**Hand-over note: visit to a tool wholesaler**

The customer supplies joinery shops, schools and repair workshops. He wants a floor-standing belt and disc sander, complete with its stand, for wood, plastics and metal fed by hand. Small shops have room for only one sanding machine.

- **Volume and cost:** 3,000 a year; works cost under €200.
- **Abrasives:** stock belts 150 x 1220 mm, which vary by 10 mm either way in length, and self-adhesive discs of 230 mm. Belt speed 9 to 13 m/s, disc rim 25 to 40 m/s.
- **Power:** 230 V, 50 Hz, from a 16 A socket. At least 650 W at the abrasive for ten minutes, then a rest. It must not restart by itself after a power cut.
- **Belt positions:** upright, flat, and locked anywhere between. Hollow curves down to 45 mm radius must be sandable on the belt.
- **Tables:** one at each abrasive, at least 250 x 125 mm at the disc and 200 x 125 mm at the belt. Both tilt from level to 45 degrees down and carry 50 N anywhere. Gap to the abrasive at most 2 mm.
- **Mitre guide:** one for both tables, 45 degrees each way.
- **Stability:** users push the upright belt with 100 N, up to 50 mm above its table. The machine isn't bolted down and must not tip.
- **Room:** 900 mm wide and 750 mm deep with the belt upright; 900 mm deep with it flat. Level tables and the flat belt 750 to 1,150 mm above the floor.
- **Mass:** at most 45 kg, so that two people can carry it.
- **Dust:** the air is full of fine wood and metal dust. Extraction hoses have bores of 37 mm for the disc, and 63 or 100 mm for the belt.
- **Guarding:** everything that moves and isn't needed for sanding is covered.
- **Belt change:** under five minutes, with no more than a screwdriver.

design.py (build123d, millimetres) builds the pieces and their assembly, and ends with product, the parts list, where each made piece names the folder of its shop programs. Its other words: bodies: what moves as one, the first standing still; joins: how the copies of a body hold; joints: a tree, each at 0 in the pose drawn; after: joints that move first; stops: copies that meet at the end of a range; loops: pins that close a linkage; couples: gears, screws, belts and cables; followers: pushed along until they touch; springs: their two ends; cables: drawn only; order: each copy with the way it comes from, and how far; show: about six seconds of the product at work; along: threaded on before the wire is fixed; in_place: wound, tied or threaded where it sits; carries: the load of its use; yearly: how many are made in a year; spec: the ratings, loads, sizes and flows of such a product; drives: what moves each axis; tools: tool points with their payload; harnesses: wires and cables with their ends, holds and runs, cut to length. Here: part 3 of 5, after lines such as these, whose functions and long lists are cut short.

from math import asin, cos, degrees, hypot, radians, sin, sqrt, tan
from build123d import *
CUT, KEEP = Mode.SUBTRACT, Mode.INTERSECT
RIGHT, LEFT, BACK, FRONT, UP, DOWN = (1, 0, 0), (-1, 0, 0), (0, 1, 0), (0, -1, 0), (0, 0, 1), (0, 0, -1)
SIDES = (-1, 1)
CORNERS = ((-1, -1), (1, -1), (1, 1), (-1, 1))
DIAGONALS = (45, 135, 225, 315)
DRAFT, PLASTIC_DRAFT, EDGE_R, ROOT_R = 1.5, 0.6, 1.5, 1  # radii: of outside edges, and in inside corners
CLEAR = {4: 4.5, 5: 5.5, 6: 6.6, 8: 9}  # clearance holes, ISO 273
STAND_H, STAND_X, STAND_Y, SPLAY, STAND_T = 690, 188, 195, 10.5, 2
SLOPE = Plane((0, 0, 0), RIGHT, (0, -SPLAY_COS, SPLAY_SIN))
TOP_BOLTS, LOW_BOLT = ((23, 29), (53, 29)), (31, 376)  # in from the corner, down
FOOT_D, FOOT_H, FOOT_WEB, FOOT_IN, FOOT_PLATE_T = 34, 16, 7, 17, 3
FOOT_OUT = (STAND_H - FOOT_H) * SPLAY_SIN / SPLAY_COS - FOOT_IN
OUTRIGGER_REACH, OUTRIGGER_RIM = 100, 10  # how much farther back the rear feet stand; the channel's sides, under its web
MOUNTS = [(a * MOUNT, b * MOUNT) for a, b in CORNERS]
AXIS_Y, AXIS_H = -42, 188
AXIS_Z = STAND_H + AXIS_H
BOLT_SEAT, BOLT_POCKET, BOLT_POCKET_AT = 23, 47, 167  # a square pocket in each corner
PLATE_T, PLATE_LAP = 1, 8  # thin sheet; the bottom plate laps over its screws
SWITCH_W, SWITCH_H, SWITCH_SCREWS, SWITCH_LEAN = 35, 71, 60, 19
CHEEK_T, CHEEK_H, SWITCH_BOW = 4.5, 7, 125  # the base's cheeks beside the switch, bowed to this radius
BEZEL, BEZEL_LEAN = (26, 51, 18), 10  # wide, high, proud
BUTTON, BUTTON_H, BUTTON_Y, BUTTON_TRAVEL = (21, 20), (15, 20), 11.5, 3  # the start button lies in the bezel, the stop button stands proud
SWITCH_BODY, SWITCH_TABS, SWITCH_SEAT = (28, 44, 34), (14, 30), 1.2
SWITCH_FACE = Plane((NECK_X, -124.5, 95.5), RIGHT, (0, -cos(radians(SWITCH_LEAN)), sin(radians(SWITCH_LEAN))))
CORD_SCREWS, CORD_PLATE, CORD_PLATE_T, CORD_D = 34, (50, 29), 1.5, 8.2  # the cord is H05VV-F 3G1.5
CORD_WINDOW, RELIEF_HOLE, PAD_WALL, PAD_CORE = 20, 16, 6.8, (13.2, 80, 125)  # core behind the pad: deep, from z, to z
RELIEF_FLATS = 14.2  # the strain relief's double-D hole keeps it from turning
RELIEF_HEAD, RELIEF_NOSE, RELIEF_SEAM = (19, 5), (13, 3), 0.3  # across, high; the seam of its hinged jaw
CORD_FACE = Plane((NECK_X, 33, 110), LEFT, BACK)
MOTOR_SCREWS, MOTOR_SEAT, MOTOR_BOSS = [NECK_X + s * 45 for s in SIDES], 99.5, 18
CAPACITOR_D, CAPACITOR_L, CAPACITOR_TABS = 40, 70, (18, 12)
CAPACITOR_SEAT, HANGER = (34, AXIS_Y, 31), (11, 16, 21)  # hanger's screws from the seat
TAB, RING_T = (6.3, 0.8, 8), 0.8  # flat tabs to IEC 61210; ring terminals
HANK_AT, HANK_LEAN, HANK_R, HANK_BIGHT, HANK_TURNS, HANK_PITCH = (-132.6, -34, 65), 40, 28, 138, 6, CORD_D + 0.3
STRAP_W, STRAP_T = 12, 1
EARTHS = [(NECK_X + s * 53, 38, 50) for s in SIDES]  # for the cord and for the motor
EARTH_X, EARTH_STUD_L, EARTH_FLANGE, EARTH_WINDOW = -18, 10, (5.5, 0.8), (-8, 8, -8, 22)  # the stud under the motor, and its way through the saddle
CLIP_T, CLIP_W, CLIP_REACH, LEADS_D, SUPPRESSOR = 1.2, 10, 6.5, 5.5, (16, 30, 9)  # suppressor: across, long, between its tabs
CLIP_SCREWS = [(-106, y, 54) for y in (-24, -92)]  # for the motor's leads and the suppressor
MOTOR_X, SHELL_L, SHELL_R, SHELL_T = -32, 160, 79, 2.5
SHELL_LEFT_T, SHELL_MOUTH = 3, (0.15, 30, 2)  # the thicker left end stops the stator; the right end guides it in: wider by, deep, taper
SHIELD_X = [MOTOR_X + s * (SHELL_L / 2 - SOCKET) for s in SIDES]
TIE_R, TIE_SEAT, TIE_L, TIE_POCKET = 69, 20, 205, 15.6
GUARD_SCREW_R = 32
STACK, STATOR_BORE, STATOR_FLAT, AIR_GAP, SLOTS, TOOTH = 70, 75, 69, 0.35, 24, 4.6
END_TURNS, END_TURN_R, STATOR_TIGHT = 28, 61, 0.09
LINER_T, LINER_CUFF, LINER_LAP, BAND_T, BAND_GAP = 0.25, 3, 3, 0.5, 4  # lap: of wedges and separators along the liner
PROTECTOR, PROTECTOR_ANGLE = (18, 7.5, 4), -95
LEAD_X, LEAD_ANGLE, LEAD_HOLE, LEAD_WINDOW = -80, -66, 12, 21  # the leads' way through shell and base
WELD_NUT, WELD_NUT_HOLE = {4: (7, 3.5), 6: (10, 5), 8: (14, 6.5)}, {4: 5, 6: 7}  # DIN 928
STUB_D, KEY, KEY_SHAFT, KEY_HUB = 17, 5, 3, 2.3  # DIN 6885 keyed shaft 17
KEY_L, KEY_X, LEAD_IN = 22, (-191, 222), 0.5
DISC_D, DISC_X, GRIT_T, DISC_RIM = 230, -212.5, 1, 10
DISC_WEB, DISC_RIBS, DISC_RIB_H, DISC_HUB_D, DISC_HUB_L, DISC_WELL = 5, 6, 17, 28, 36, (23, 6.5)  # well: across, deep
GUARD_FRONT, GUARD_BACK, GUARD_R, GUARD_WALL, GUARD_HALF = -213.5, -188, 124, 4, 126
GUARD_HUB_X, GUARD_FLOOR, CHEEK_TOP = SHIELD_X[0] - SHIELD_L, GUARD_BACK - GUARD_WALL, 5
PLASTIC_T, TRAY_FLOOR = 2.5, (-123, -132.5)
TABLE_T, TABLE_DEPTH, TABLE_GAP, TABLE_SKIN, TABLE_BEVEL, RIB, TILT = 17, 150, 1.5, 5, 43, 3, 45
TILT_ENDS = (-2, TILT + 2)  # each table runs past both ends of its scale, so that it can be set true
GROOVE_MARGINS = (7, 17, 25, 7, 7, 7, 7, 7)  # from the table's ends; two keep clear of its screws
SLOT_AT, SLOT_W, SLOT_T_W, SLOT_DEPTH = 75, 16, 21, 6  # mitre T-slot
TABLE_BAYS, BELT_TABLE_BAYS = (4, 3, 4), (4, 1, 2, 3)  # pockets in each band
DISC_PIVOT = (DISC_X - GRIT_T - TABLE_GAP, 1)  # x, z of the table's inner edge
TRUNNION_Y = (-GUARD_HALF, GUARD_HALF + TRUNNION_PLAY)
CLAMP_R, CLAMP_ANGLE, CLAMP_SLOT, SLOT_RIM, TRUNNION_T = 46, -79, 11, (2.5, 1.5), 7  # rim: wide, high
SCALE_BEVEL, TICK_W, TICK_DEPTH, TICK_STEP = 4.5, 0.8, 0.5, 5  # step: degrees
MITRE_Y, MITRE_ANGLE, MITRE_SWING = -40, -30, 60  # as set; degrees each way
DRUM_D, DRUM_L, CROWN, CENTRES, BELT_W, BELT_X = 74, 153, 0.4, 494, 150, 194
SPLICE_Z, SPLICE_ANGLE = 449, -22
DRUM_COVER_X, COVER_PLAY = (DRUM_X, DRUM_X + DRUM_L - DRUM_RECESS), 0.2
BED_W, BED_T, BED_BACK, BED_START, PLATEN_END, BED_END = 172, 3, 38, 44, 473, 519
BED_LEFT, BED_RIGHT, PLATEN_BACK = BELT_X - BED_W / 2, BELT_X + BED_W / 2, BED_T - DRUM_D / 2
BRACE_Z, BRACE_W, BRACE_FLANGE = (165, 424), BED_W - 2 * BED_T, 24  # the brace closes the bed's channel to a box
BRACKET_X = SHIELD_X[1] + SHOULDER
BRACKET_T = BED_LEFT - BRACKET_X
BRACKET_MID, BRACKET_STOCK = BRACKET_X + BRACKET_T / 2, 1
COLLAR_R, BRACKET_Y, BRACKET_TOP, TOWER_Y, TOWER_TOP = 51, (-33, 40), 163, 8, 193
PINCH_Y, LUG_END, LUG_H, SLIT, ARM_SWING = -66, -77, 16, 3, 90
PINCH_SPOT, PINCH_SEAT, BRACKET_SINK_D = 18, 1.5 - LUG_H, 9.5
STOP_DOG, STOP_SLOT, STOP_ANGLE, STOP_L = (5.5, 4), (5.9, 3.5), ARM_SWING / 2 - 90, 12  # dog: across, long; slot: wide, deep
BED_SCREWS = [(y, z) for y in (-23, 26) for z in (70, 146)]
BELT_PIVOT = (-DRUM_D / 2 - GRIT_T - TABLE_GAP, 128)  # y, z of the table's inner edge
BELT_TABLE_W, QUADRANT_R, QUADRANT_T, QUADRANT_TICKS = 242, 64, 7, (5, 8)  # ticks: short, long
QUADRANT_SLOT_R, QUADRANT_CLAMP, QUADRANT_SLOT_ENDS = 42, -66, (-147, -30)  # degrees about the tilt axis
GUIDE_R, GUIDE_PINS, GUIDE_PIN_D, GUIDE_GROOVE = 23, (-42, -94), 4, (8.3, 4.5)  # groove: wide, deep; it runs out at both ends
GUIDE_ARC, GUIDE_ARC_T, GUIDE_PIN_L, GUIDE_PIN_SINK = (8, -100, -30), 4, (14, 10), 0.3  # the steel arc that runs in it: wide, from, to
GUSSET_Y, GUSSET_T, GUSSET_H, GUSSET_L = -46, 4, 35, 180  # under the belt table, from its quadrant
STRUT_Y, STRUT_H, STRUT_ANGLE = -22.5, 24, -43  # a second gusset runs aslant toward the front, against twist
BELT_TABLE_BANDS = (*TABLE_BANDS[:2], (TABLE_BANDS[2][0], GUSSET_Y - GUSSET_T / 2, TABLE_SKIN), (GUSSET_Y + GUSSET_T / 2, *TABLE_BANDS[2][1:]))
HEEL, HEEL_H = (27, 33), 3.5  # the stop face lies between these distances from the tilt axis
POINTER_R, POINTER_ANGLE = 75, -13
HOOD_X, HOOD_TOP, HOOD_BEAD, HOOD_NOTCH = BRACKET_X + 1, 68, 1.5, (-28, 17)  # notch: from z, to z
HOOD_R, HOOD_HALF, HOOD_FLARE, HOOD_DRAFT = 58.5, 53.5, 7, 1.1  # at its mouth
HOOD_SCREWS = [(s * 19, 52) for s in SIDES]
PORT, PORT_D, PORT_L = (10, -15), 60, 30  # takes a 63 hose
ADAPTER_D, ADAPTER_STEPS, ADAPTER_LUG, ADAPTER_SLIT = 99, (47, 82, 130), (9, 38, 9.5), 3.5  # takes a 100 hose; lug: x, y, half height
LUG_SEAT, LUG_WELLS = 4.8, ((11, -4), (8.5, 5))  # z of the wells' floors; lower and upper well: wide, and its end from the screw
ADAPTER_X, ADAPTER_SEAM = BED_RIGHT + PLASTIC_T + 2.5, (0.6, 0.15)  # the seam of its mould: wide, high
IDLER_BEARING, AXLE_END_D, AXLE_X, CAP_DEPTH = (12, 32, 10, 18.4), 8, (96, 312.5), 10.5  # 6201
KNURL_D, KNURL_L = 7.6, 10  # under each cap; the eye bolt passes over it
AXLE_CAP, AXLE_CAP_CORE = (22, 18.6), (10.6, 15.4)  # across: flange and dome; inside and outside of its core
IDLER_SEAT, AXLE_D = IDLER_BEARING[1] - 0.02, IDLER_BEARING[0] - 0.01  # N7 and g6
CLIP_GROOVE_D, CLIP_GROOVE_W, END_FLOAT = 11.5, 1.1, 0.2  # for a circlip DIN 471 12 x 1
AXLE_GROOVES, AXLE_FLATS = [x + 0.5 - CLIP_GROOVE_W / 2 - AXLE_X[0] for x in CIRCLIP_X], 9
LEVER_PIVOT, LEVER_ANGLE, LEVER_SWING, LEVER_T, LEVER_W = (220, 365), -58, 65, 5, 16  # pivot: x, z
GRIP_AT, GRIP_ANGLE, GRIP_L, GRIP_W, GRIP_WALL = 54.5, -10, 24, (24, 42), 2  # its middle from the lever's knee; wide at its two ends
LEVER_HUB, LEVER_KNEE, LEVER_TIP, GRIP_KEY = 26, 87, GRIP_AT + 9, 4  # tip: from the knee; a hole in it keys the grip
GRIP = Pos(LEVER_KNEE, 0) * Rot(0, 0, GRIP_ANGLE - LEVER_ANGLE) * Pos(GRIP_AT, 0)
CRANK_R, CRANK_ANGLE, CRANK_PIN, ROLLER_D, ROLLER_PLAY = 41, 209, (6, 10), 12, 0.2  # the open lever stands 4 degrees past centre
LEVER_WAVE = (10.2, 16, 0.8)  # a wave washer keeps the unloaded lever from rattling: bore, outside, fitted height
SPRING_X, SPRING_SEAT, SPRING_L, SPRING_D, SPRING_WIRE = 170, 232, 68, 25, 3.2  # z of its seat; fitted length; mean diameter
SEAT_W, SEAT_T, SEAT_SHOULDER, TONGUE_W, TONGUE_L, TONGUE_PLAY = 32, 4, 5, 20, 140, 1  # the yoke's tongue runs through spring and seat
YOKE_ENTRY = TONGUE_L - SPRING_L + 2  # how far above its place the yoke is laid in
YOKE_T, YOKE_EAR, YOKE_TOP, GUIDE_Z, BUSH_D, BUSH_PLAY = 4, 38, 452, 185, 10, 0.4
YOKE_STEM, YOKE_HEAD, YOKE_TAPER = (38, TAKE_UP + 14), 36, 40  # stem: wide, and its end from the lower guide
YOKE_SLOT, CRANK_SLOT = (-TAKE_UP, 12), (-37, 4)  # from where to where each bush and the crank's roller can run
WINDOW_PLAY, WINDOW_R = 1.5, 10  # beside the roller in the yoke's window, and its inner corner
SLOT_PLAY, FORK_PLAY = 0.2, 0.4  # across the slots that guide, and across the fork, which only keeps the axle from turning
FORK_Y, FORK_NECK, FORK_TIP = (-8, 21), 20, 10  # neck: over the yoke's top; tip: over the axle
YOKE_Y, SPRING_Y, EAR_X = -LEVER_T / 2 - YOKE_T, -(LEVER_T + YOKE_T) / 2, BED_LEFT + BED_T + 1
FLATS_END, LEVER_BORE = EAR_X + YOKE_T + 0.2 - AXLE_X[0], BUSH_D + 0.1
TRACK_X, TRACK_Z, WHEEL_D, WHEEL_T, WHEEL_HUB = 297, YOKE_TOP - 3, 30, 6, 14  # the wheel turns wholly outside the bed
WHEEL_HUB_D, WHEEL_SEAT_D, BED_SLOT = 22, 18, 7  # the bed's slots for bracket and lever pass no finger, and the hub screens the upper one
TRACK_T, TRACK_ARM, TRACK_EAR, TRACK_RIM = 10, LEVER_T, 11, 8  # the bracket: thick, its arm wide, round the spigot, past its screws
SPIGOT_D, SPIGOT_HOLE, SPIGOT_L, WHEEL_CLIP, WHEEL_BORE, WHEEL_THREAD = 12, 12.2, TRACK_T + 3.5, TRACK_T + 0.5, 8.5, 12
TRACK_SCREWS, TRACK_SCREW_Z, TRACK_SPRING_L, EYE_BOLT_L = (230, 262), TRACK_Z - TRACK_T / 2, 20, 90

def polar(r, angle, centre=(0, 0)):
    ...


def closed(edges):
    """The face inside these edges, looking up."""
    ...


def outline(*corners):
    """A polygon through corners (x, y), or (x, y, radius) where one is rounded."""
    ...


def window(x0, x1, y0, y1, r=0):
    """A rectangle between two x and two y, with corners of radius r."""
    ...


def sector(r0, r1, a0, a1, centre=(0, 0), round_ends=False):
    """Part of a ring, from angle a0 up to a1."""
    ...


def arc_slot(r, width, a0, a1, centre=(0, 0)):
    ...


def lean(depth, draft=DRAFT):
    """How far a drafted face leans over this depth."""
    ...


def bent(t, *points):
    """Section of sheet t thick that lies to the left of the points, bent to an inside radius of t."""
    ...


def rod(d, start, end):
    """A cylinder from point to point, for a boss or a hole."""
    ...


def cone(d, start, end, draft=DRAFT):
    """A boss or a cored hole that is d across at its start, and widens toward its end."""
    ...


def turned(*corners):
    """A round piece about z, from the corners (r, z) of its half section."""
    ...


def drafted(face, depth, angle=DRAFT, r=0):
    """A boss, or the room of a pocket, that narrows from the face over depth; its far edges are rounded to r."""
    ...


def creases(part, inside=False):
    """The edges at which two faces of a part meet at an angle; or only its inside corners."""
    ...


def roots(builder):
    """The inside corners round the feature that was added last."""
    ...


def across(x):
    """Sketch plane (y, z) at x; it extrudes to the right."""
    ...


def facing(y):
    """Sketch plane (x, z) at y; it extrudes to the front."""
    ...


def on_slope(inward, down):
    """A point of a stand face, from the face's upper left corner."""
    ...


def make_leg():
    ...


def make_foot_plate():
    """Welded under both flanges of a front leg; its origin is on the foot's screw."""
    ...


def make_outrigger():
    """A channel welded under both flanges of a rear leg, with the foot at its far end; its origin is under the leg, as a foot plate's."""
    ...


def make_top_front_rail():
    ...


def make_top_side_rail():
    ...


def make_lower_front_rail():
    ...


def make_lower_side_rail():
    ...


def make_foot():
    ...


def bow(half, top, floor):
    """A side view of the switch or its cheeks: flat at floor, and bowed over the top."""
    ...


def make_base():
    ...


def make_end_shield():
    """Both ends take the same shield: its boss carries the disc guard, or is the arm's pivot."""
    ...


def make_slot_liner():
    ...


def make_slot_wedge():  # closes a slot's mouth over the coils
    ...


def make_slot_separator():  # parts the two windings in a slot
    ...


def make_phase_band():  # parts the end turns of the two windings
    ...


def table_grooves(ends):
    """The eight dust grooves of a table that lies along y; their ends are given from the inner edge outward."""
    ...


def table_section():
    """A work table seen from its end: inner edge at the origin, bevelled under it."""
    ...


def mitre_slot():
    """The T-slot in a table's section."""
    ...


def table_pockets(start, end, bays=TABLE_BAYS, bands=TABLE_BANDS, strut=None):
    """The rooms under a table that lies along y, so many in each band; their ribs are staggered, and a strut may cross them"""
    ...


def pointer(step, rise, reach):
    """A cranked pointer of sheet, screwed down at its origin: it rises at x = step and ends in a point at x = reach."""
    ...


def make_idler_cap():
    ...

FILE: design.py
def make_axle_cap():
    """A dimpled dome on a flange, cored round the sleeve that grips the axle."""
    bore, top = KNURL_D / 2 - 0.05, CAP_DEPTH + PLASTIC_T
    flange, dome, inner, outer = (d / 2 for d in (*AXLE_CAP, *AXLE_CAP_CORE))
    sleeve = [(bore, CAP_DEPTH, 0.6), (bore + lean(CAP_DEPTH, PLASTIC_DRAFT), 1), (bore + 0.5, 0)]
    core = [(inner, 0), (inner + 0.15, CAP_DEPTH - 0.5, 0.7), (outer - 0.6, CAP_DEPTH - 0.5, 0.7), (outer, 0)]
    dimple = [(2.5, top), (2, top - 0.8), (0, top - 0.8)]
    return turned(*sleeve, *core, (flange, 0), (flange - 0.1, PLASTIC_T, 1), (dome, PLASTIC_T, 0.5), (dome - 0.4, top, 4), *dimple, (0, CAP_DEPTH))


def make_bed_brace():
    """Stitch-welded between the bed's sides, clear of the platen; the yoke slides on it. Its origin is in that face, in line with the middle of the drive drum."""
    (low, high), half = BRACE_Z, (SEAT_W + SLOT_PLAY) / 2
    with BuildPart() as brace:
        with BuildSketch(Plane.YZ):
            add(bent(BED_T, (-BRACE_FLANGE, low), (0, low), (0, high), (-BRACE_FLANGE, high)))
        extrude(amount=BRACE_W / 2, both=True)
        with BuildSketch(Plane.XZ):
            add(Pos(SPRING_X - BELT_X, SPRING_SEAT) * outline((-half, -SEAT_T), (half, -SEAT_T), (half, SPRING_L + YOKE_ENTRY + 6, 6), (-half, SPRING_L + YOKE_ENTRY + 6, 6)))
            with Locations([(LEVER_PIVOT[0] - BELT_X, z) for z in (LEVER_PIVOT[1], GUIDE_Z)]):
                Circle(WELD_NUT_HOLE[6] / 2)
        extrude(amount=BED_T, mode=CUT)
    return brace.part


def make_spring_seat():
    """Stands in the end of the brace's window, with its shoulders behind the brace; its origin is in the middle of the spring's foot."""
    half, face = SEAT_W / 2, YOKE_Y - SPRING_Y
    side = [(half, -half, 2), (half, face), (half + SEAT_SHOULDER, face), (half + SEAT_SHOULDER, half, 5)]
    with BuildPart() as seat:
        with BuildSketch():
            add(outline(*[(s * x, *rest) for s in SIDES for x, *rest in side[::s]]))
            RectangleRounded(TONGUE_W + TONGUE_PLAY, YOKE_T + TONGUE_PLAY, TONGUE_PLAY / 2, mode=CUT)
        extrude(amount=-SEAT_T)
    return seat.part


def crank_window():
    """The roller draws the yoke back by its lower flank; while the lever is closed, it clears the roller over the yoke's whole travel."""
    r, rest = ROLLER_D / 2, polar(CRANK_R, CRANK_ANGLE)[1]
    left, right, low, high = CRANK_SLOT[0] - r, CRANK_SLOT[1] + r, rest + YOKE_SLOT[0] - r, rest + YOKE_SLOT[1] + r
    wide = ROLLER_D + 2 * WINDOW_PLAY
    return outline((left, low, r), (right, low, r), (right, low + wide, r), (left + 2 * wide, low + wide, WINDOW_R), (left + wide, high, r), (left, high, r))


def make_yoke():
    """The slide that carries the idler; its origin is on the lever's pivot, in its front face."""
    x0, z0 = LEVER_PIVOT
    left, right, top, axle = EAR_X - x0, BED_RIGHT - BED_T - 5 - x0, YOKE_TOP - z0, CENTRES - z0
    stem, end, (front, back) = YOKE_STEM[0] / 2, GUIDE_Z - YOKE_STEM[1] - z0, FORK_Y
    spring, step, tongue = SPRING_X - x0, SPRING_SEAT + SPRING_L - z0, TONGUE_W / 2
    shoulder, neck, tip, root = top - YOKE_HEAD, top + FORK_NECK, axle + FORK_TIP, left + 3 * YOKE_T
    waist = shoulder - YOKE_TAPER
    with BuildPart() as yoke:
        with BuildSketch(Plane.XZ):
            add(outline((-stem, step, 6), (-stem, end, 6), (stem, end, 6), (stem, waist, 20), (right, shoulder, 6), (right, top, 3), (root, top), (root, shoulder),
                        (spring - SEAT_W / 2, waist, 20), (spring - SEAT_W / 2, step, 1)))
            add(outline((spring - tongue, step), (spring - tongue, step - TONGUE_L, 6), (spring + tongue, step - TONGUE_L, 6), (spring + tongue, step)))
            with Locations([(0, z + sum(YOKE_SLOT) / 2) for z in (0, GUIDE_Z - z0)]):
                SlotCenterToCenter(YOKE_SLOT[1] - YOKE_SLOT[0], BUSH_D + SLOT_PLAY, rotation=90, mode=CUT)
            add(crank_window(), mode=CUT)
            with Locations([(x - x0, TRACK_SCREW_Z - z0) for x in TRACK_SCREWS]):
                Circle(CLEAR[5] / 2, mode=CUT)
        extrude(amount=-YOKE_T)
        # forked ear for the axle's left end
        with BuildSketch(Plane.XY.offset(shoulder)):
            add(bent(YOKE_T, (left, YOKE_EAR), (left, 0), (root, 0)))
        extrude(amount=top - shoulder)
        with BuildSketch(across(left)):
            add(outline((2 * YOKE_T, top), (YOKE_EAR, top), (YOKE_EAR, neck, 5), (back, tip, 5), (front, tip, 5), (front, neck, 5), (2 * YOKE_T, top + 2 * YOKE_T, 2 * YOKE_T)))
            with Locations((-YOKE_Y, tip)):
                RectangleRounded(AXLE_FLATS + FORK_PLAY, 2 * FORK_TIP + AXLE_D, 1, mode=CUT)
        extrude(amount=YOKE_T)
    return yoke.part


def make_yoke_bush():
    return make_ring(6.2, BUSH_D, YOKE_T + BUSH_PLAY)


def make_lever_bush():
    return make_ring(6.2, BUSH_D, YOKE_T + LEVER_T + LEVER_WAVE[2])


def make_crank_roller():  # shut in between the brace and the lever
    return make_ring(CRANK_PIN[0] + 0.1, ROLLER_D, YOKE_T - ROLLER_PLAY)


def make_tension_lever():
    crank, bend, half = CRANK_ANGLE - LEVER_ANGLE, GRIP_ANGLE - LEVER_ANGLE, LEVER_W / 2
    tip, mitre = polar(LEVER_TIP, bend, (LEVER_KNEE, 0)), lean(half, bend / 2)
    with BuildPart() as lever:
        with BuildSketch():
            add(outline((0, -half), (LEVER_KNEE + mitre, -half, 3 * half), (*polar(half, bend - 90, tip), 2), (*polar(half, bend + 90, tip), 2), (LEVER_KNEE - mitre, half, half), (0, half)))
            Circle(LEVER_HUB / 2)
            with PolarLocations(CRANK_R / 2, 1, crank):
                SlotCenterToCenter(CRANK_R, LEVER_W)
            for place, d in (((0, 0), LEVER_BORE), (polar(CRANK_R, crank), CRANK_PIN[0]), (GRIP, GRIP_KEY)):
                with Locations(place):
                    Circle(d / 2, mode=CUT)
        extrude(amount=LEVER_T / 2, both=True)
    return lever.part


def make_lever_grip():
    """Moulded over the lever's tip: a sleeve, a flared web and a rib across the end."""
    (narrow, wide), half, sleeve = (w / 2 for w in GRIP_W), GRIP_L / 2, LEVER_W / 2 + GRIP_WALL
    end, rib, tip = half - 1, half - 1 - PLASTIC_T, wide - RIB
    side = [(-end, sleeve), (rib, sleeve), (rib, tip), (end, tip)]
    with BuildPart() as grip:
        add(drafted(outline((-half, -narrow, 2), (half, -wide, 3), (half, wide, 3), (-half, narrow, 2)), PLASTIC_T / 2, r=0.6))
        add(drafted(outline(*[(x, s * y, ROOT_R) for s in SIDES for x, y in side[::-s]]), LEVER_T / 2 + GRIP_WALL, r=0.8))
        fillet(roots(grip), 0.3)
        mirror(about=Plane.XY)
        add(GRIP.inverse() * make_tension_lever(), mode=CUT)
    return grip.part


def make_tracking_bracket():
    """An arm that reaches from the yoke through the bed's side; its origin is where the thumbwheel bears."""
    start, arm, ear = TRACK_SCREWS[0] - TRACK_RIM - TRACK_X, TRACK_ARM / 2, TRACK_EAR
    side = [(start, arm, 1), (-ear, arm, 3), (-ear, ear, 5), (ear, ear, 8)]
    with BuildPart() as bracket:
        with BuildSketch():
            add(outline(*[(x, s * y, r) for s in SIDES for x, y, r in side[::-s]]))
            Circle(SPIGOT_HOLE / 2, mode=CUT)
        extrude(amount=-TRACK_T)
        with Locations([facing(-arm) * Pos(x - TRACK_X, -TRACK_T / 2) for x in TRACK_SCREWS]):
            Hole(CLEAR[5] / 2)
    return bracket.part


def make_tracking_wheel():  # its knurled rim is drawn plain
    """Thumbwheel, tapped M8, with a spigot that is grooved for its circlip."""
    r, top, spigot, bore = WHEEL_D / 2, WHEEL_HUB + WHEEL_T, SPIGOT_D / 2, WHEEL_BORE / 2
    seat, hub = WHEEL_SEAT_D / 2, WHEEL_HUB_D / 2
    with BuildPart() as wheel:
        with BuildSketch(Plane.XZ):
            add(outline((bore, -SPIGOT_L), (spigot - 0.4, -SPIGOT_L), (spigot, 0.4 - SPIGOT_L), (spigot, 0), (seat, 0), (hub, hub - seat), (hub, WHEEL_HUB),
                        (r - 0.6, WHEEL_HUB), (r, WHEEL_HUB + 0.6), (r, top - 0.6), (r - 0.6, top), (4, top), (4, top - WHEEL_THREAD), (bore, top - WHEEL_THREAD + 0.15)))
            add(window(CLIP_GROOVE_D / 2, spigot, -WHEEL_CLIP - CLIP_GROOVE_W, -WHEEL_CLIP), mode=CUT)
        revolve(axis=Axis.Z)
    return wheel.part


def hood_section(wall, top):
    """The hood's keyhole outline, which flares at the back, wall inside its skin."""
    r, half = HOOD_R - wall, HOOD_HALF - wall
    waist = sqrt(r * r - half * half)
    corners = [(half, waist), (half + HOOD_FLARE, top), (-half, top), (-half, waist)]
    return closed([Edge.make_three_point_arc(corners[-1], (0, -r), corners[0]), *(Edge.make_line(a, b) for a, b in zip(corners, corners[1:]))])


def hood_shell(wall):
    """The hood before its top is cut open, wall inside its skin."""
    mouth, end, top = HOOD_X - BED_RIGHT, PLASTIC_T - wall, HOOD_TOP + 10
    with BuildPart() as shell:
        loft([across(mouth) * hood_section(wall, top), across(end) * hood_section(wall + lean(mouth - end, HOOD_DRAFT), top)], ruled=True)
        fillet(creases(shell, inside=True), 12 + wall)
        fillet(shell.edges().group_by(Axis.X)[-1], 3.5 - wall)
    return shell.part

def hood_body(wall):
    """Hood and port as one solid, with a bead round the opening for the belt; with a wall, the room inside them."""
    top, under = (Plane((PLASTIC_T, 0, z), z_dir=(s * lean(1, PLASTIC_DRAFT), 0, 1)) for z, s in ((HOOD_TOP - 1 + wall, 1), (HOOD_TOP - 3, -1)))
    with BuildPart() as body:
        add(hood_shell(wall))
        if not wall:
            add(hood_shell(-HOOD_BEAD).split(under))
        split(bisect_by=top, keep=Keep.BOTTOM)
        add(cone(PORT_D - 2 * wall - 2 * lean(PORT_L, PLASTIC_DRAFT), (PLASTIC_T + PORT_L, *PORT), (PLASTIC_T - wall, *PORT), PLASTIC_DRAFT))
        fillet(creases(body, inside=True).filter_by(lambda edge: edge.is_closed), ROOT_R)
    return body.part


def hood_room():
    """The hood's inside, its screw holes, and the notch for the collar's lugs."""
    mouth, notch, (low, high) = HOOD_X - BED_RIGHT, BED_LEFT + 1 - BED_RIGHT, HOOD_NOTCH
    with BuildPart() as room:
        add(hood_body(PLASTIC_T))
        add([rod(CLEAR[4], (-1, *p), (PLASTIC_T + 1, *p)) for p in HOOD_SCREWS])
        with BuildSketch(Plane.XZ):
            add(outline((mouth, low - 1), (notch, low, 2), (notch, high, 2), (mouth, high + 1)))
        extrude(amount=2 * HOOD_R)
    return room.part


def make_dust_hood():
    """Slides over the drive drum; its origin is on the drum's axis, in the face that seats on the bed."""
    with BuildPart() as hood:
        add(hood_body(0))
        add(hood_room(), mode=CUT)
    return hood.part


def adapter_cores():
    """The rooms inside the adapter: the socket that fits the hood's port, with its slit, and the funnel."""
    neck, shoulder, end = ADAPTER_STEPS
    small, large = PORT_D / 2, ADAPTER_D / 2 - PLASTIC_T
    throat = small - lean(neck - 3, PLASTIC_DRAFT)
    with BuildPart() as socket:
        revolve(outline((0, 0), (0, small), (neck - 3, throat), (neck - 3, 0)), Axis.X)
        add(drafted(Plane.YZ * window(0, large + 2, -ADAPTER_SLIT / 2, ADAPTER_SLIT / 2), PORT_L - 2, PLASTIC_DRAFT, ROOT_R))
    with BuildPart() as funnel:
        revolve(outline((neck - 3, 0), (neck - 3, throat), (neck + 1, throat + 0.1, 6), (shoulder + 1, large - 0.5, 6), (end, large), (end, 0)), Axis.X)
    return socket.part, funnel.part


def make_hose_adapter():
    (neck, shoulder, end), (x, y, z) = ADAPTER_STEPS, ADAPTER_LUG
    small, large = PORT_D / 2 + PLASTIC_T, ADAPTER_D / 2
    with BuildPart() as adapter:
        side = outline((0, 0), (0, small), (neck, small, 4), (shoulder, large - 0.5, 8), (end, large), (end, 0))
        revolve(side, Axis.X)
        extrude([Rot(a, 0, 0) * Pos(0, ADAPTER_SEAM[1]) * side for a in (0, 180)], ADAPTER_SEAM[0] / 2, both=True)
        # lugs of the pinch screw, cored at their roots; the upper well keeps the nut from turning
        for s, (well, reach) in zip(SIDES, LUG_WELLS):
            add(drafted(outline((1, 0), (2 * x - 1, 0), (2 * x - 1, y + 7, 2.5), (1, y + 7, 2.5)), s * z, 1))
            add(cone(CLEAR[5], (x, y, 0), (x, y, s * z), PLASTIC_DRAFT), mode=CUT)
            add(drafted(Pos(x, 0, s * z) * window(-well / 2, well / 2, small - 0.4, y + reach, 0.8), s * (LUG_SEAT - z), 1), mode=CUT)
        add(adapter_cores(), mode=CUT)
    return adapter.part


def quadrant_slot(grow=0):
    return arc_slot(QUADRANT_SLOT_R, CLAMP_SLOT + 2 * grow, *QUADRANT_SLOT_ENDS)


def quadrant_sockets():
    """What a slide forms in the quadrant: the clamp's slot, and a tick every 5 degrees."""
    rim = QUADRANT_T + SLOT_RIM[1]
    with BuildPart() as sockets:
        add(drafted(across(-rim) * quadrant_slot(), rim, 2 * DRAFT))
        with BuildSketch(across(-QUADRANT_T)):
            for angle in range(0, TILT + 1, TICK_STEP):
                with PolarLocations(QUADRANT_R, 1, POINTER_ANGLE - angle):
                    Rectangle(2 * QUADRANT_TICKS[angle % (2 * TICK_STEP) == 0], TICK_W)
        extrude(amount=0.4)
    return sockets.part


def gusset(y, height, angle=0):
    """A tapered rib by which the quadrant carries the table's far end"""
    half = GUSSET_T / 2 + lean(TABLE_T - TABLE_SKIN)
    with BuildPart() as rib:
        add(drafted(Pos(0, 0, -TABLE_SKIN) * window(0, GUSSET_L + RIB, -half, half), TABLE_SKIN - height - RIB))
        with BuildSketch(Plane.XZ):
            add(outline((0, -TABLE_SKIN), (0, -height - RIB), (3 * RIB, -height, 3 * RIB), (GUSSET_L, -TABLE_T)))
        extrude(amount=GUSSET_T, both=True, mode=KEEP)
    return Pos(0, y) * Rot(0, 0, angle) * Pos(-GUSSET_T / 2, 0) * rib.part


def belt_table_casting():
    end = BELT_TABLE_W - QUADRANT_T
    with BuildPart() as table:
        extrude(across(-QUADRANT_T) * table_section(), BELT_TABLE_W)
        with BuildSketch(across(-QUADRANT_T)) as quadrant:
            Circle(QUADRANT_R)
            add(window(-QUADRANT_R, QUADRANT_R, -QUADRANT_R, 0), mode=KEEP)
            add(window(-SLOT_AT - SLOT_T_W, 0, -TABLE_T, -SLOT_DEPTH))
            fillet(quadrant.vertices().sort_by_distance((-QUADRANT_R, -TABLE_T, 0))[0], 8)
        extrude(amount=QUADRANT_T)
        add(drafted(across(-QUADRANT_T) * quadrant_slot(SLOT_RIM[0]), -SLOT_RIM[1], 10))
        add([gusset(GUSSET_Y, GUSSET_H), gusset(STRUT_Y, STRUT_H, STRUT_ANGLE)])
        grooves = table_grooves([(GROOVE_MARGINS[0] - end, 0)] * len(GROOVE_MARGINS))
        pockets = table_pockets(4 - end, -0.2, BELT_TABLE_BAYS, BELT_TABLE_BANDS, Pos(STRUT_Y, 0) * Rot(0, 0, STRUT_ANGLE - 90))
        add([quadrant_sockets(), *[Rot(0, 0, 90) * room for room in (*grooves, *pockets)]], mode=CUT)
        # the heel that meets the bracket at full tilt
        flank = polar(BRACKET_Y[0] + lean(BRACKET_T / 2 - HEEL_H) - BELT_PIVOT[0], -TILT_ENDS[1])
        near, far = (polar(reach, -90 - TILT_ENDS[1], flank) for reach in HEEL)
        rib = outline((near[0] + lean(near[1], 2 * DRAFT), -RIB), (*near, EDGE_R), (*far, EDGE_R), (far[0] - lean(far[1], 2 * DRAFT), -RIB))
        add(drafted(across(-ROOT_R) * rib, HEEL_H + ROOT_R, DRAFT, ROOT_R / 2))
    return table.part


def make_belt_table():
    """Table and quadrant in one casting; its origin is on the tilt axis, in the face that is clamped to the bracket."""
    with BuildPart() as table:
        add(belt_table_casting())
        extrude(Plane.YZ * mitre_slot(), BELT_TABLE_W, both=True, mode=CUT)
        add([rod(GUIDE_PIN_D, (-QUADRANT_T, *polar(GUIDE_R, a)), (0, *polar(GUIDE_R, a))) for a in GUIDE_PINS], mode=CUT)
    return table.part


def make_guide_arc():
    """Pinned to the belt table's quadrant; its origin is on the tilt axis."""
    with BuildPart() as arc:
        with BuildSketch(Plane.YZ):
            add(arc_slot(GUIDE_R, *GUIDE_ARC))
            with Locations([polar(GUIDE_R, a) for a in GUIDE_PINS]):
                Circle(GUIDE_PIN_D / 2, mode=CUT)
        extrude(amount=GUIDE_ARC_T)
    return arc.part


def make_table_pointer():
    gap = POINTER_R - QUADRANT_R
    return pointer(gap - 1, QUADRANT_T + 1, gap + 5)


# ======================================================================== bought parts
HEX_AF = {4: 7, 5: 8, 6: 10, 8: 13}
NUT_H, LOCK_NUT_H = {4: 3.2, 5: 4.7, 8: 6.8}, {5: 6.2, 6: 7, 8: 9.2}  # ISO 4032 and ISO 7040
WASHER = {4: (4.3, 9, 0.8), 8: (8.4, 16, 1.6)}  # ISO 7089
WIDE_WASHER = {6: (6.4, 18, 1.6), 8: (8.4, 24, 2)}  # ISO 7093
THICK_WASHER = (8.4, 23, 4)  # DIN 6340
DISC_WASHER = (6.6, 22, 2)  # ISO 7094
LOCK_WASHER = {4: (4.3, 8, 0.5), 5: (5.3, 10, 0.6), 6: (6.4, 11, 0.7), 8: (8.4, 15, 0.8)}  # DIN 6798
KNOB_D, KNOB_H, KNOB_LOBES, KNOB_BOSS = 25, 14, 7, (15, 8)  # boss: across, high


def make_ring(bore, outside, height):
    with BuildPart() as ring:
        with BuildSketch():
            Circle(outside / 2)
            Circle(bore / 2, mode=CUT)
        extrude(amount=height)
    return ring.part


def make_lock_washer(bore, outside, height):
    with BuildPart() as washer:
        with BuildSketch():
            Circle(outside / 2)
            Circle(bore / 2, mode=CUT)
            with PolarLocations(outside / 2, 12):
                Rectangle((outside - bore) / 2, 0.6, mode=CUT)
        extrude(amount=height)
    return washer.part


def screw(d, length, head, key=0, cross=False):
    """A shank under the head's corners (r, z), with a hexagon socket or a cross recess."""
    top = head[-1][1]
    with BuildPart() as part:
        with BuildSketch(Plane.XZ):
            add(outline((0, -length), (d / 2 - 0.5, -length), (d / 2, 0.5 - length), *head, (0, top)))
        revolve(axis=Axis.Z)
        if key or cross:
            with BuildSketch(Plane.XY.offset(top)):
                if key:
                    RegularPolygon(key / 2, 6, major_radius=False)
                else:
                    Rectangle(d, d / 4)
                    Rectangle(d / 4, d)
            extrude(amount=-0.45 * d, mode=CUT)
    return part.part


def make_cap_screw(d, length):
    r, key = {5: (4.25, 4), 6: (5, 5), 8: (6.5, 6)}[d]
    return screw(d, length, [(d / 2, 0), (r, 0), (r, 0.9 * d), (r - 0.1 * d, d)], key)


def make_pan_screw(d, length):
    r, h = {4: (4, 3.1), 5: (4.75, 3.7), 6: (6, 4.6)}[d]
    return screw(d, length, [(d / 2, 0), (r, 0), (r, h, h / 2)], cross=True)


def make_button_screw(d, length):
    return screw(d, length, [(d / 2, 0), (0.875 * d, 0), (0.875 * d, 0.1 * d), (0.45 * d, 0.55 * d)], d - 2)


def make_countersunk_screw(d, length):
    return screw(d, length, [(d / 2, -0.62 * d), (1.12 * d, 0)], d - 2)


def make_set_screw(d, length):
    return screw(d, length, [(d / 2, 0)], d / 2)


def make_dog_screw():
    with BuildPart() as part:
        add([make_set_screw(8, STOP_L - STOP_DOG[1]), rod(STOP_DOG[0], (0, 0, -STOP_L), (0, 0, STOP_DOG[1] - STOP_L))])
    return part.part


def make_threaded_rod(d, length):
    return screw(d, length, [(d / 2, -0.5), (d / 2 - 0.5, 0)])


def hexagon(d, height):
    """The chamfered hexagon of a nut or a bolt's head."""
    r = HEX_AF[d] / 2
    with BuildPart() as part:
        with BuildSketch():
            RegularPolygon(r, 6, major_radius=False)
        extrude(amount=height)
        with BuildSketch(Plane.XZ):
            add(outline((0, 0), (1.2 * r, 0), (1.2 * r, height - 0.15 * r), (0.95 * r, height), (0, height)))
        revolve(axis=Axis.Z, mode=KEEP)
    return part.part


def make_hex_bolt(d, length):
    with BuildPart() as bolt:
        add(hexagon(d, 0.66 * d))
        add(screw(d, length, [(d / 2, 0)]))
    return bolt.part


def make_nut(d, height=None, flange=0):
    with BuildPart() as nut:
        add(hexagon(d, height or NUT_H[d]))
        if flange:
            add(rod(flange, (0, 0, 0), (0, 0, 1.5)))
        Hole(d / 2)
    return nut.part


def make_square_nut(d, width, height):
    with BuildPart() as nut:
        with BuildSketch():
            Rectangle(width, width)
            Circle(d / 2, mode=CUT)
        extrude(amount=height)
    return nut.part


def make_weld_nut(d):
    return make_square_nut(d, *WELD_NUT[d])


def make_weld_stud():
    r, height = EARTH_FLANGE[0] / 2, EARTH_FLANGE[1]
    return screw(4, EARTH_STUD_L - height, [(2, 0), (r, 0), (r, height)])


def make_carriage_bolt():
    with BuildPart() as bolt:
        with BuildSketch(Plane.XZ):
            with BuildLine():
                Polyline((0, 3.5), (0, 0), (8.5, 0), (8.5, 0.8))
                TangentArc((0, 3.5), (8.5, 0.8), tangent=(1, 0))
            make_face()
        revolve(axis=Axis.Z)
        add(screw(8, 16, [(4, 0)]))
        with BuildSketch():
            RectangleRounded(8.2, 8.2, 1)
        extrude(amount=-3.5)
    return bolt.part


def make_eye_bolt():
    """DIN 444 LB M8, with its eye at the origin, along x."""
    with BuildPart() as bolt:
        add(rod(18, (-4.5, 0, 0), (4.5, 0, 0)))
        add(screw(8, EYE_BOLT_L, [(4, 0)]))
        add(rod(8.1, (-5, 0, 0), (5, 0, 0)), mode=CUT)
    return bolt.part


def make_grooved_pin(d, length):
    """Its plain half stands on z = 0."""
    plain, swollen = d / 2 - 0.01, d / 2 + 0.045  # the three grooves are drawn as a swelling
    return turned((0, 0), (plain - 0.4, 0), (plain, 0.4), (plain, length / 2), (swollen, length / 2 + 1), (swollen, length - 0.4), (plain - 0.4, length), (0, length))


def make_spring_pin(d, length):  # drawn as a closed tube, a little tight in its hole
    r, bore = d / 2 + 0.04, 0.3 * d
    return turned((bore, 0), (r - 0.25, 0), (r, 0.6), (r, length - 0.6), (r - 0.25, length), (bore, length))


def make_key():
    with BuildPart() as key:
        with BuildSketch():
            SlotOverall(KEY_L, KEY)
        extrude(amount=KEY)
    return key.part


def make_circlip():
    with BuildPart() as clip:
        with BuildSketch():
            add(sector(CLIP_GROOVE_D / 2, 7.8, 12, 348))
            with Locations(polar(8, 22), polar(8, -22)):
                Circle(2)
                Circle(0.85, mode=CUT)
        extrude(amount=1)
    return clip.part


def make_inner_ring(bearing):
    return make_ring(bearing[0], bearing[3], bearing[2])


def make_outer_ring(bearing):
    return make_ring(bearing[3] + 0.1, bearing[1], bearing[2])


def make_lever_stud(hub_d, height, stud):
    """The steel core of an adjustable clamping lever, with its M8 stud; it bears on z = 0."""
    collar = hub_d / 2 - 2.5
    return screw(8, stud, [(4, 0), (collar, 0), (collar, 5), (4, 5), (4, height - 2), (5.5, height - 2), (5.5, height, 1)], 3)


def make_lever_handle(reach, hub_d, height):
    """The handle of an adjustable clamping lever; it points along x."""
    r, top = hub_d / 2, height - 2
    with BuildPart() as handle:
        with BuildSketch(Plane.XZ):
            add(outline((0, top - 14), (reach - 16, top - 1, 3), (reach - 14, top - 4, 2), (reach, top - 1, 2), (reach - 1, top + 7, 2), (0, top - 2)))
        extrude(amount=r, both=True)
        with BuildSketch():
            add(outline((0, 3 - r), (reach + 1, -4), (reach + 1, 4), (0, r - 3)))
        extrude(amount=2 * height, mode=KEEP)
        fillet(creases(handle).filter_by_position(Axis.X, 1, reach + 1), EDGE_R)
        add(turned((0, 5), (r, 5, 0.6), (r - 0.3, top - 13), (r - 2, top, 1), (0, top)))
        Hole(4)
    return handle.part


def make_clamp_lever(reach, hub_d, height, stud):  # the handle ratchets on its stud, and both are drawn as one
    with BuildPart() as lever:
        add([make_lever_handle(reach, hub_d, height), make_lever_stud(hub_d, height, stud)])
    return lever.part


def make_star_knob():
    r, boss, neck = KNOB_D / 2, KNOB_BOSS[0] / 2, KNOB_BOSS[1]
    with BuildPart() as knob:
        with BuildSketch(Plane.XY.offset(neck)) as star:
            Circle(r)
            with PolarLocations(r + 1.3, KNOB_LOBES):
                Circle(3.3, mode=CUT)
            fillet([v for v in star.vertices() if hypot(v.X, v.Y) > r - 1], 1.3)
        extrude(amount=KNOB_H - neck)
        fillet(creases(knob), 1)
        add(screw(6, 20, [(3, 0), (boss, 0), (boss, neck + 1), (boss + 1, neck + 1), (boss + 1, KNOB_H - 0.2), (boss / 2, KNOB_H + 2, 14), (0.5, KNOB_H + 2)]))
    return knob.part


def make_tension_spring():  # its coils are drawn as a tube
    return make_ring(SPRING_D - SPRING_WIRE, SPRING_D + SPRING_WIRE, SPRING_L)


def make_abrasive_disc():
    with BuildPart() as disc:
        with BuildSketch():
            Circle(DISC_D / 2)
        extrude(amount=GRIT_T)
    return disc.part


def make_abrasive_belt():
    with BuildPart() as belt:
        with BuildSketch(Plane.YZ):
            with Locations((0, CENTRES / 2)):
                SlotCenterToCenter(CENTRES, DRUM_D + 2 * GRIT_T, rotation=90)
                SlotCenterToCenter(CENTRES, DRUM_D, rotation=90, mode=CUT)
        extrude(amount=BELT_W / 2, both=True)
        # its slanted butt splice
        with BuildSketch(facing(-DRUM_D / 2 - GRIT_T)):
            with Locations((0, SPLICE_Z)):
                Rectangle(2 * BELT_W, 0.6, rotation=SPLICE_ANGLE)
        extrude(amount=-0.3, mode=CUT)
    return belt.part


def make_switch():
    (width, height, depth), (bezel_w, bezel_h, bezel_top) = SWITCH_BODY, BEZEL
    with BuildPart() as switch:
        extrude(Plane.YZ * Rot(0, 0, BEZEL_LEAN) * bow(SWITCH_H / 2, bezel_top, -bezel_top), bezel_w, both=True)
        with BuildSketch():
            RectangleRounded(bezel_w, bezel_h, 3)
        extrude(amount=2 * bezel_top, mode=KEEP)
        fillet(creases(switch).filter_by_position(Axis.Z, 1, 2 * bezel_top), 1)
        extrude(Plane.YZ * bow(SWITCH_H / 2 - 0.6, CHEEK_H, 0), SWITCH_W / 2, both=True)
        with BuildSketch():
            RectangleRounded(width, height, 2)
        extrude(amount=-depth)
        with BuildSketch(Plane.XY.offset(-depth)):
            with GridLocations(*SWITCH_TABS, 2, 2):
                Rectangle(*TAB[:2])
        extrude(amount=-TAB[2])
        with Locations([(0, s * SWITCH_SCREWS / 2, CHEEK_H) for s in SIDES]):
            CounterBoreHole(CLEAR[4] / 2, 4.3, CHEEK_H - SWITCH_SEAT, CHEEK_H)
        with BuildSketch(Plane.XY.offset(1)):
            with GridLocations(0, 2 * BUTTON_Y, 1, 2):
                RectangleRounded(BUTTON[0] + 0.2, BUTTON[1] + 0.2, 2)
        extrude(amount=2 * bezel_top, mode=CUT)
    return switch.part


def make_button(height):
    with BuildPart() as button:
        with BuildSketch():
            RectangleRounded(*BUTTON, 2)
        extrude(amount=height)
        fillet(button.edges().group_by(Axis.Z)[-1], 1.2)
    return button.part


def make_capacitor():
    """Can with an M8 stud under z = 0 and two twin tabs on top."""
    with BuildPart() as capacitor:
        add(screw(8, 12, [(4, 0), (CAPACITOR_D / 2, 0, 2), (CAPACITOR_D / 2, CAPACITOR_L, 1)]))
        with BuildSketch(Plane.XY.offset(CAPACITOR_L)):
            with GridLocations(*CAPACITOR_TABS, 2, 2):
                Rectangle(*TAB[:2])
        extrude(amount=TAB[2])
    return capacitor.part


def make_suppressor():
    """Can with two flat tabs on top."""
    r, half = SUPPRESSOR[0] / 2, SUPPRESSOR[1] / 2
    with BuildPart() as suppressor:
        add(turned((0, -half), (r, -half, 1), (r, half, 1), (0, half)))
        with BuildSketch(Plane.XY.offset(half)):
            with GridLocations(0, SUPPRESSOR[2], 1, 2):
                Rectangle(*TAB[:2])
        extrude(amount=TAB[2])
    return suppressor.part


def make_cable_clip(d):
    """A P-clip, screwed down at its origin; what it holds lies along y."""
    with BuildPart() as clip:
        with BuildSketch(Plane.XZ):
            add(window(-CLIP_W / 2, CLIP_REACH + d / 2, 0, 2 * CLIP_T))
            with Locations((CLIP_REACH + d / 2, CLIP_T + d / 2)):
                Circle(d / 2 + CLIP_T - 0.01)
                Circle(d / 2, mode=CUT)
        extrude(amount=CLIP_W / 2, both=True)
        fillet(clip.edges().filter_by(Axis.Z).group_by(Axis.X)[0], CLIP_W / 2 - 0.5)
        Hole(CLEAR[4] / 2)
    return clip.part


def make_thermal_protector():
    with BuildPart() as protector:
        with BuildSketch(Plane.YZ):
            add(window(-PROTECTOR[1] / 2, PROTECTOR[1] / 2, 0, PROTECTOR[2], 1))
        extrude(amount=-PROTECTOR[0])
    return protector.part


def bushing(bore, hole, panel, head, back):
    """A bush snapped into a panel that lies under z = 0; head and back are (across, high)."""
    with BuildPart() as bush:
        with BuildSketch(Plane.XZ):
            add(outline((bore / 2, head[1]), (head[0] / 2, head[1], 1), (head[0] / 2, 0), (hole / 2, 0), (hole / 2, -panel), (back[0] / 2, -panel),
                        (hole / 2 - 0.5, -panel - back[1]), (bore / 2, -panel - back[1])))
        revolve(axis=Axis.Z)
    return bush.part


def make_strain_relief():
    """A bush with two flats behind its head; its jaw ends in a nose over the cord."""
    (across_head, high), (nose, proud) = RELIEF_HEAD, RELIEF_NOSE
    with BuildPart() as relief:
        add(bushing(CORD_D, RELIEF_HOLE, CORD_PLATE_T, RELIEF_HEAD, (RELIEF_HOLE + 1.2, 7)))
        with BuildSketch():
            with GridLocations(2 * RELIEF_FLATS, 0, 2, 1):
                Rectangle(RELIEF_FLATS, across_head)
        extrude(amount=-RELIEF_HOLE, mode=CUT)
        with BuildSketch(Plane.XY.offset(high)):
            Rectangle(2 * across_head, RELIEF_SEAM)
        extrude(amount=-RELIEF_SEAM, mode=CUT)
        with BuildSketch(Plane.XY.offset(high)):
            add(sector(CORD_D / 2, nose / 2, 5, 175))
        extrude(amount=proud)
        fillet(relief.edges().group_by(Axis.Z)[-1], 0.6)
    return relief.part


def make_grommet():
    return bushing(6, LEAD_HOLE, SHELL_LEFT_T + 0.3, (16, 2), (15, 2))


def make_cord_strap():
    """It closes round each side of the hank, and spans between them."""
    high = (HANK_TURNS - 1) * HANK_PITCH
    with BuildPart() as strap:
        with BuildSketch(Plane.XZ):
            add(window(-HANK_R, HANK_R, high + CORD_D / 2, high + CORD_D / 2 + STRAP_T))
            with Locations([(s * HANK_R, (high + k * HANK_PITCH) / 2) for k, s in enumerate(SIDES)]):
                SlotCenterToCenter(high, CORD_D + 2 * STRAP_T, rotation=90)
                SlotCenterToCenter(high, CORD_D, rotation=90, mode=CUT)
        extrude(amount=STRAP_W / 2, both=True)
    return strap.part


def make_plug():
    """CEE 7/7 plug; the cord enters at the origin and the pins point along z."""
    with BuildPart() as plug:
        with BuildSketch(Plane.XZ):
            add(outline((0, 0), (5, 0), (6.5, 17, 4), (18.4, 25, 7), (18.4, 60, 1), (0, 60)))
        revolve(axis=Axis.Z)
        Box(40, 33, 120, mode=KEEP)
        add([rod(4.8, (s * 9.5, 0, 60), (s * 9.5, 0, 79)) for s in SIDES])
    return plug.part


# ======================================================================== places
def head(x, y=0, z=0):
    """The product's point for one whose y and z count from the motor's axis."""
    return (x, AXIS_Y + y, AXIS_Z + z)


def on_base(point):
    return tuple(Vector(point) + Vector(0, 0, STAND_H))


def in_bed(place, y):
    """The product's point for a place (x, z) of the tensioner."""
    return head(place[0], y, place[1])


def at(point, way, x_way=None):
    """Puts a piece's origin at the point, and its z along the way."""
    return Plane(origin=point, x_dir=x_way, z_dir=way).location


FACES = [(Rot(0, 0, 90 * k) * Pos(0, -reach, STAND_H), half) for k, (half, reach) in enumerate([(STAND_X, STAND_Y), (STAND_Y, STAND_X)] * 2)]
STAND_BOLTS = [face * SLOPE.location * Pos(s * (half - on_slope(*p)[0]), -p[1], 0 if p in TOP_BOLTS else -STAND_T) for face, half in FACES for p in (*TOP_BOLTS, LOW_BOLT) for s in SIDES]
LEG_ENDS = [(a * (STAND_X + FOOT_OUT), b * (STAND_Y + FOOT_OUT)) for a, b in CORNERS]
FEET = [*LEG_ENDS[:2], *[(x, y + OUTRIGGER_REACH) for x, y in LEG_ENDS[2:]]]
SWITCH, CORD = (Pos(0, 0, STAND_H) * face.location for face in (SWITCH_FACE, CORD_FACE))
LEAD_WAY, STOP_WAY = (0, *polar(1, LEAD_ANGLE)), (0, *polar(1, STOP_ANGLE))
PROTECTOR_SEAT = at(head(MOTOR_X - STACK / 2 - LINER_CUFF, *polar(END_TURN_R, PROTECTOR_ANGLE)), (0, *polar(1, PROTECTOR_ANGLE)), RIGHT)
TIE_SEATS = [at(head(x + s * TIE_SEAT, *polar(TIE_R, a)), (s, 0, 0)) for x, s in zip(SHIELD_X, SIDES) for a in DIAGONALS]
DISC_TABLE = Pos(head(DISC_PIVOT[0], 0, DISC_PIVOT[1]))
DISC_CLAMP, CLAMP_Y = polar(CLAMP_R, CLAMP_ANGLE, DISC_PIVOT), [y + s * (TRUNNION_T + SLOT_RIM[1]) for y, s in zip(TRUNNION_Y, SIDES)]
MITRE = DISC_TABLE * Pos(-SLOT_AT, MITRE_Y)
BELT_CLAMP, POINTER = polar(QUADRANT_SLOT_R, QUADRANT_CLAMP, BELT_PIVOT), polar(POINTER_R, POINTER_ANGLE, BELT_PIVOT)
QUADRANT_RIM_X = BRACKET_X - QUADRANT_T - SLOT_RIM[1]
ARC_PINS = [at(head(BRACKET_X - QUADRANT_T + GUIDE_PIN_SINK, *polar(GUIDE_R, a, BELT_PIVOT)), RIGHT) for a in GUIDE_PINS]
CRANK = polar(CRANK_R, CRANK_ANGLE, LEVER_PIVOT)
SPRING_ENDS = [head(SPRING_X, SPRING_Y, z) for z in (SPRING_SEAT, SPRING_SEAT + SPRING_L)]
GUIDE = (LEVER_PIVOT[0], GUIDE_Z)
BUSH_ENDS = ((LEVER_PIVOT, LEVER_T / 2 + LEVER_WAVE[2]), (GUIDE, -LEVER_T / 2 + BUSH_PLAY))
LEVER = at(in_bed(LEVER_PIVOT, 0), FRONT, RIGHT) * Rot(0, 0, LEVER_ANGLE)
PINCH = at(head(BRACKET_MID, PINCH_Y, PINCH_SEAT - WASHER[8][2]), DOWN, LEFT) * Rot(0, 0, -20)
ADAPTER = Pos(head(ADAPTER_X, *PORT))
TRACK_SEAT = TRACK_Z - SPIGOT_L - TRACK_SPRING_L
EARTH_STUD = at(head(EARTH_X, 0, -SHELL_R - EARTH_FLANGE[1]), DOWN)
EARTH_SEATS = [*[at(on_base(p), DOWN) for p in EARTHS], EARTH_STUD * Pos(0, 0, NUT_H[4])]
MOTOR_SEATS = [at(on_base((x, AXIS_Y, MOTOR_SEAT)), DOWN) for x in MOTOR_SCREWS]
GUARD_SEATS = [at(head(GUARD_HUB_X - GUARD_WALL, *polar(GUARD_SCREW_R, a)), LEFT) for a in DIAGONALS]
BED_SEATS = [at(head(BED_LEFT + BED_T, *p), RIGHT) for p in BED_SCREWS]
GUIDE_SEATS = [at(in_bed(p, y + WIDE_WASHER[6][2]), BACK) for p, y in BUSH_ENDS]
DISC_SEAT, DRUM_SEAT = at(head(DISC_X + DISC_WELL[1] - DISC_WASHER[2]), LEFT), at(head(DRUM_COVER_X[1] + PLATE_T + THICK_WASHER[2]), RIGHT)
HANGER_SEAT = at(on_base(CAPACITOR_SEAT), RIGHT, BACK) * Pos(0, 0, CORD_PLATE_T)
LOCKED = {d: Pos(0, 0, sizes[2]) for d, sizes in LOCK_WASHER.items()}  # from a seat to the top of its lock washer
OVER_RING = LOCKED[4] * Pos(0, 0, RING_T)
HANK = Pos(on_base(HANK_AT)) * Rot(0, -HANK_LEAN, 0)
STRANDS = [HANK * Pos(SIDES[k % 2] * HANK_R, 0, k * HANK_PITCH / 2) for k in range(2 * HANK_TURNS)]
CAPACITOR = at(on_base(CAPACITOR_SEAT), LEFT, BACK)
CLIPS = [at(on_base(p), DOWN, RIGHT) for p in CLIP_SCREWS]
LEADS_AT, SUPPRESSOR_AT = (at((clip * Pos(CLIP_REACH + d / 2, 0, CLIP_T + d / 2)).position, BACK, UP) for clip, d in zip(CLIPS, (LEADS_D, SUPPRESSOR[0])))

if __name__ == "__main__":
    leg, foot, carriage_bolt, flange_nut = make_leg(), make_foot(), make_carriage_bolt(), make_nut(8, 8, 17)
    top_front, top_side, lower_front, lower_side = make_top_front_rail(), make_top_side_rail(), make_lower_front_rail(), make_lower_side_rail()
    shield, weld_nut, axle_cap, key, circlip = make_end_shield(), make_weld_nut(8), make_axle_cap(), make_key(), make_circlip()
    nut = {d: make_nut(d) for d in NUT_H}
    lock_nut = {d: make_nut(d, height) for d, height in LOCK_NUT_H.items()}
    lock_washer = {d: make_lock_washer(*sizes) for d, sizes in LOCK_WASHER.items()}
    washer = {d: make_ring(*sizes) for d, sizes in WASHER.items()}
    wide_washer = {d: make_ring(*sizes) for d, sizes in WIDE_WASHER.items()}
    m4x6, m4x8, m4x10 = (make_pan_screw(4, length) for length in (6, 8, 10))
    m5x12, table_lever = make_cap_screw(5, 12), make_clamp_lever(80, 22, 37, 25)

    liner, wedge, separator, band, idler_cap = make_slot_liner(), make_slot_wedge(), make_slot_separator(), make_phase_band(), make_idler_cap()

    assembly = Compound(children=[
        *[face * Pos(-half, 0) * leg for face, half in FACES],  # Leg
        *[Pos(x, y, FOOT_H) * Rot(0, 0, 90 * k) * make_foot_plate() for k, (x, y) in enumerate(LEG_ENDS[:2])],  # Foot plate
        *[Pos(x, y, FOOT_H) * make_outrigger() for x, y in LEG_ENDS[2:]],  # Outrigger
        *[face * top_front for face, _ in FACES[0::2]],  # Top front rail
        *[face * top_side for face, _ in FACES[1::2]],  # Top side rail
        *[face * lower_front for face, _ in FACES[0::2]],  # Lower front rail
        *[face * lower_side for face, _ in FACES[1::2]],  # Lower side rail
        *[place * carriage_bolt for place in STAND_BOLTS],  # Carriage bolt
        *[place * at((0, 0, -2 * STAND_T), DOWN, RIGHT) * flange_nut for place in STAND_BOLTS],  # Stand nut
        *[Pos(x, y) * foot for x, y in FEET],  # Foot
        *[at((x, y, FOOT_H - FOOT_WEB), DOWN) * make_pan_screw(6, 20) for x, y in FEET],  # Foot screw
        *[Pos(x, y, FOOT_H + FOOT_PLATE_T) * lock_nut[6] for x, y in FEET],  # Foot nut
        Pos(0, 0, STAND_H) * make_base(),  # Base-1
        *[Pos(x, y, STAND_H + BOLT_SEAT) * washer[8] for x, y in MOUNTS],  # Mounting washer
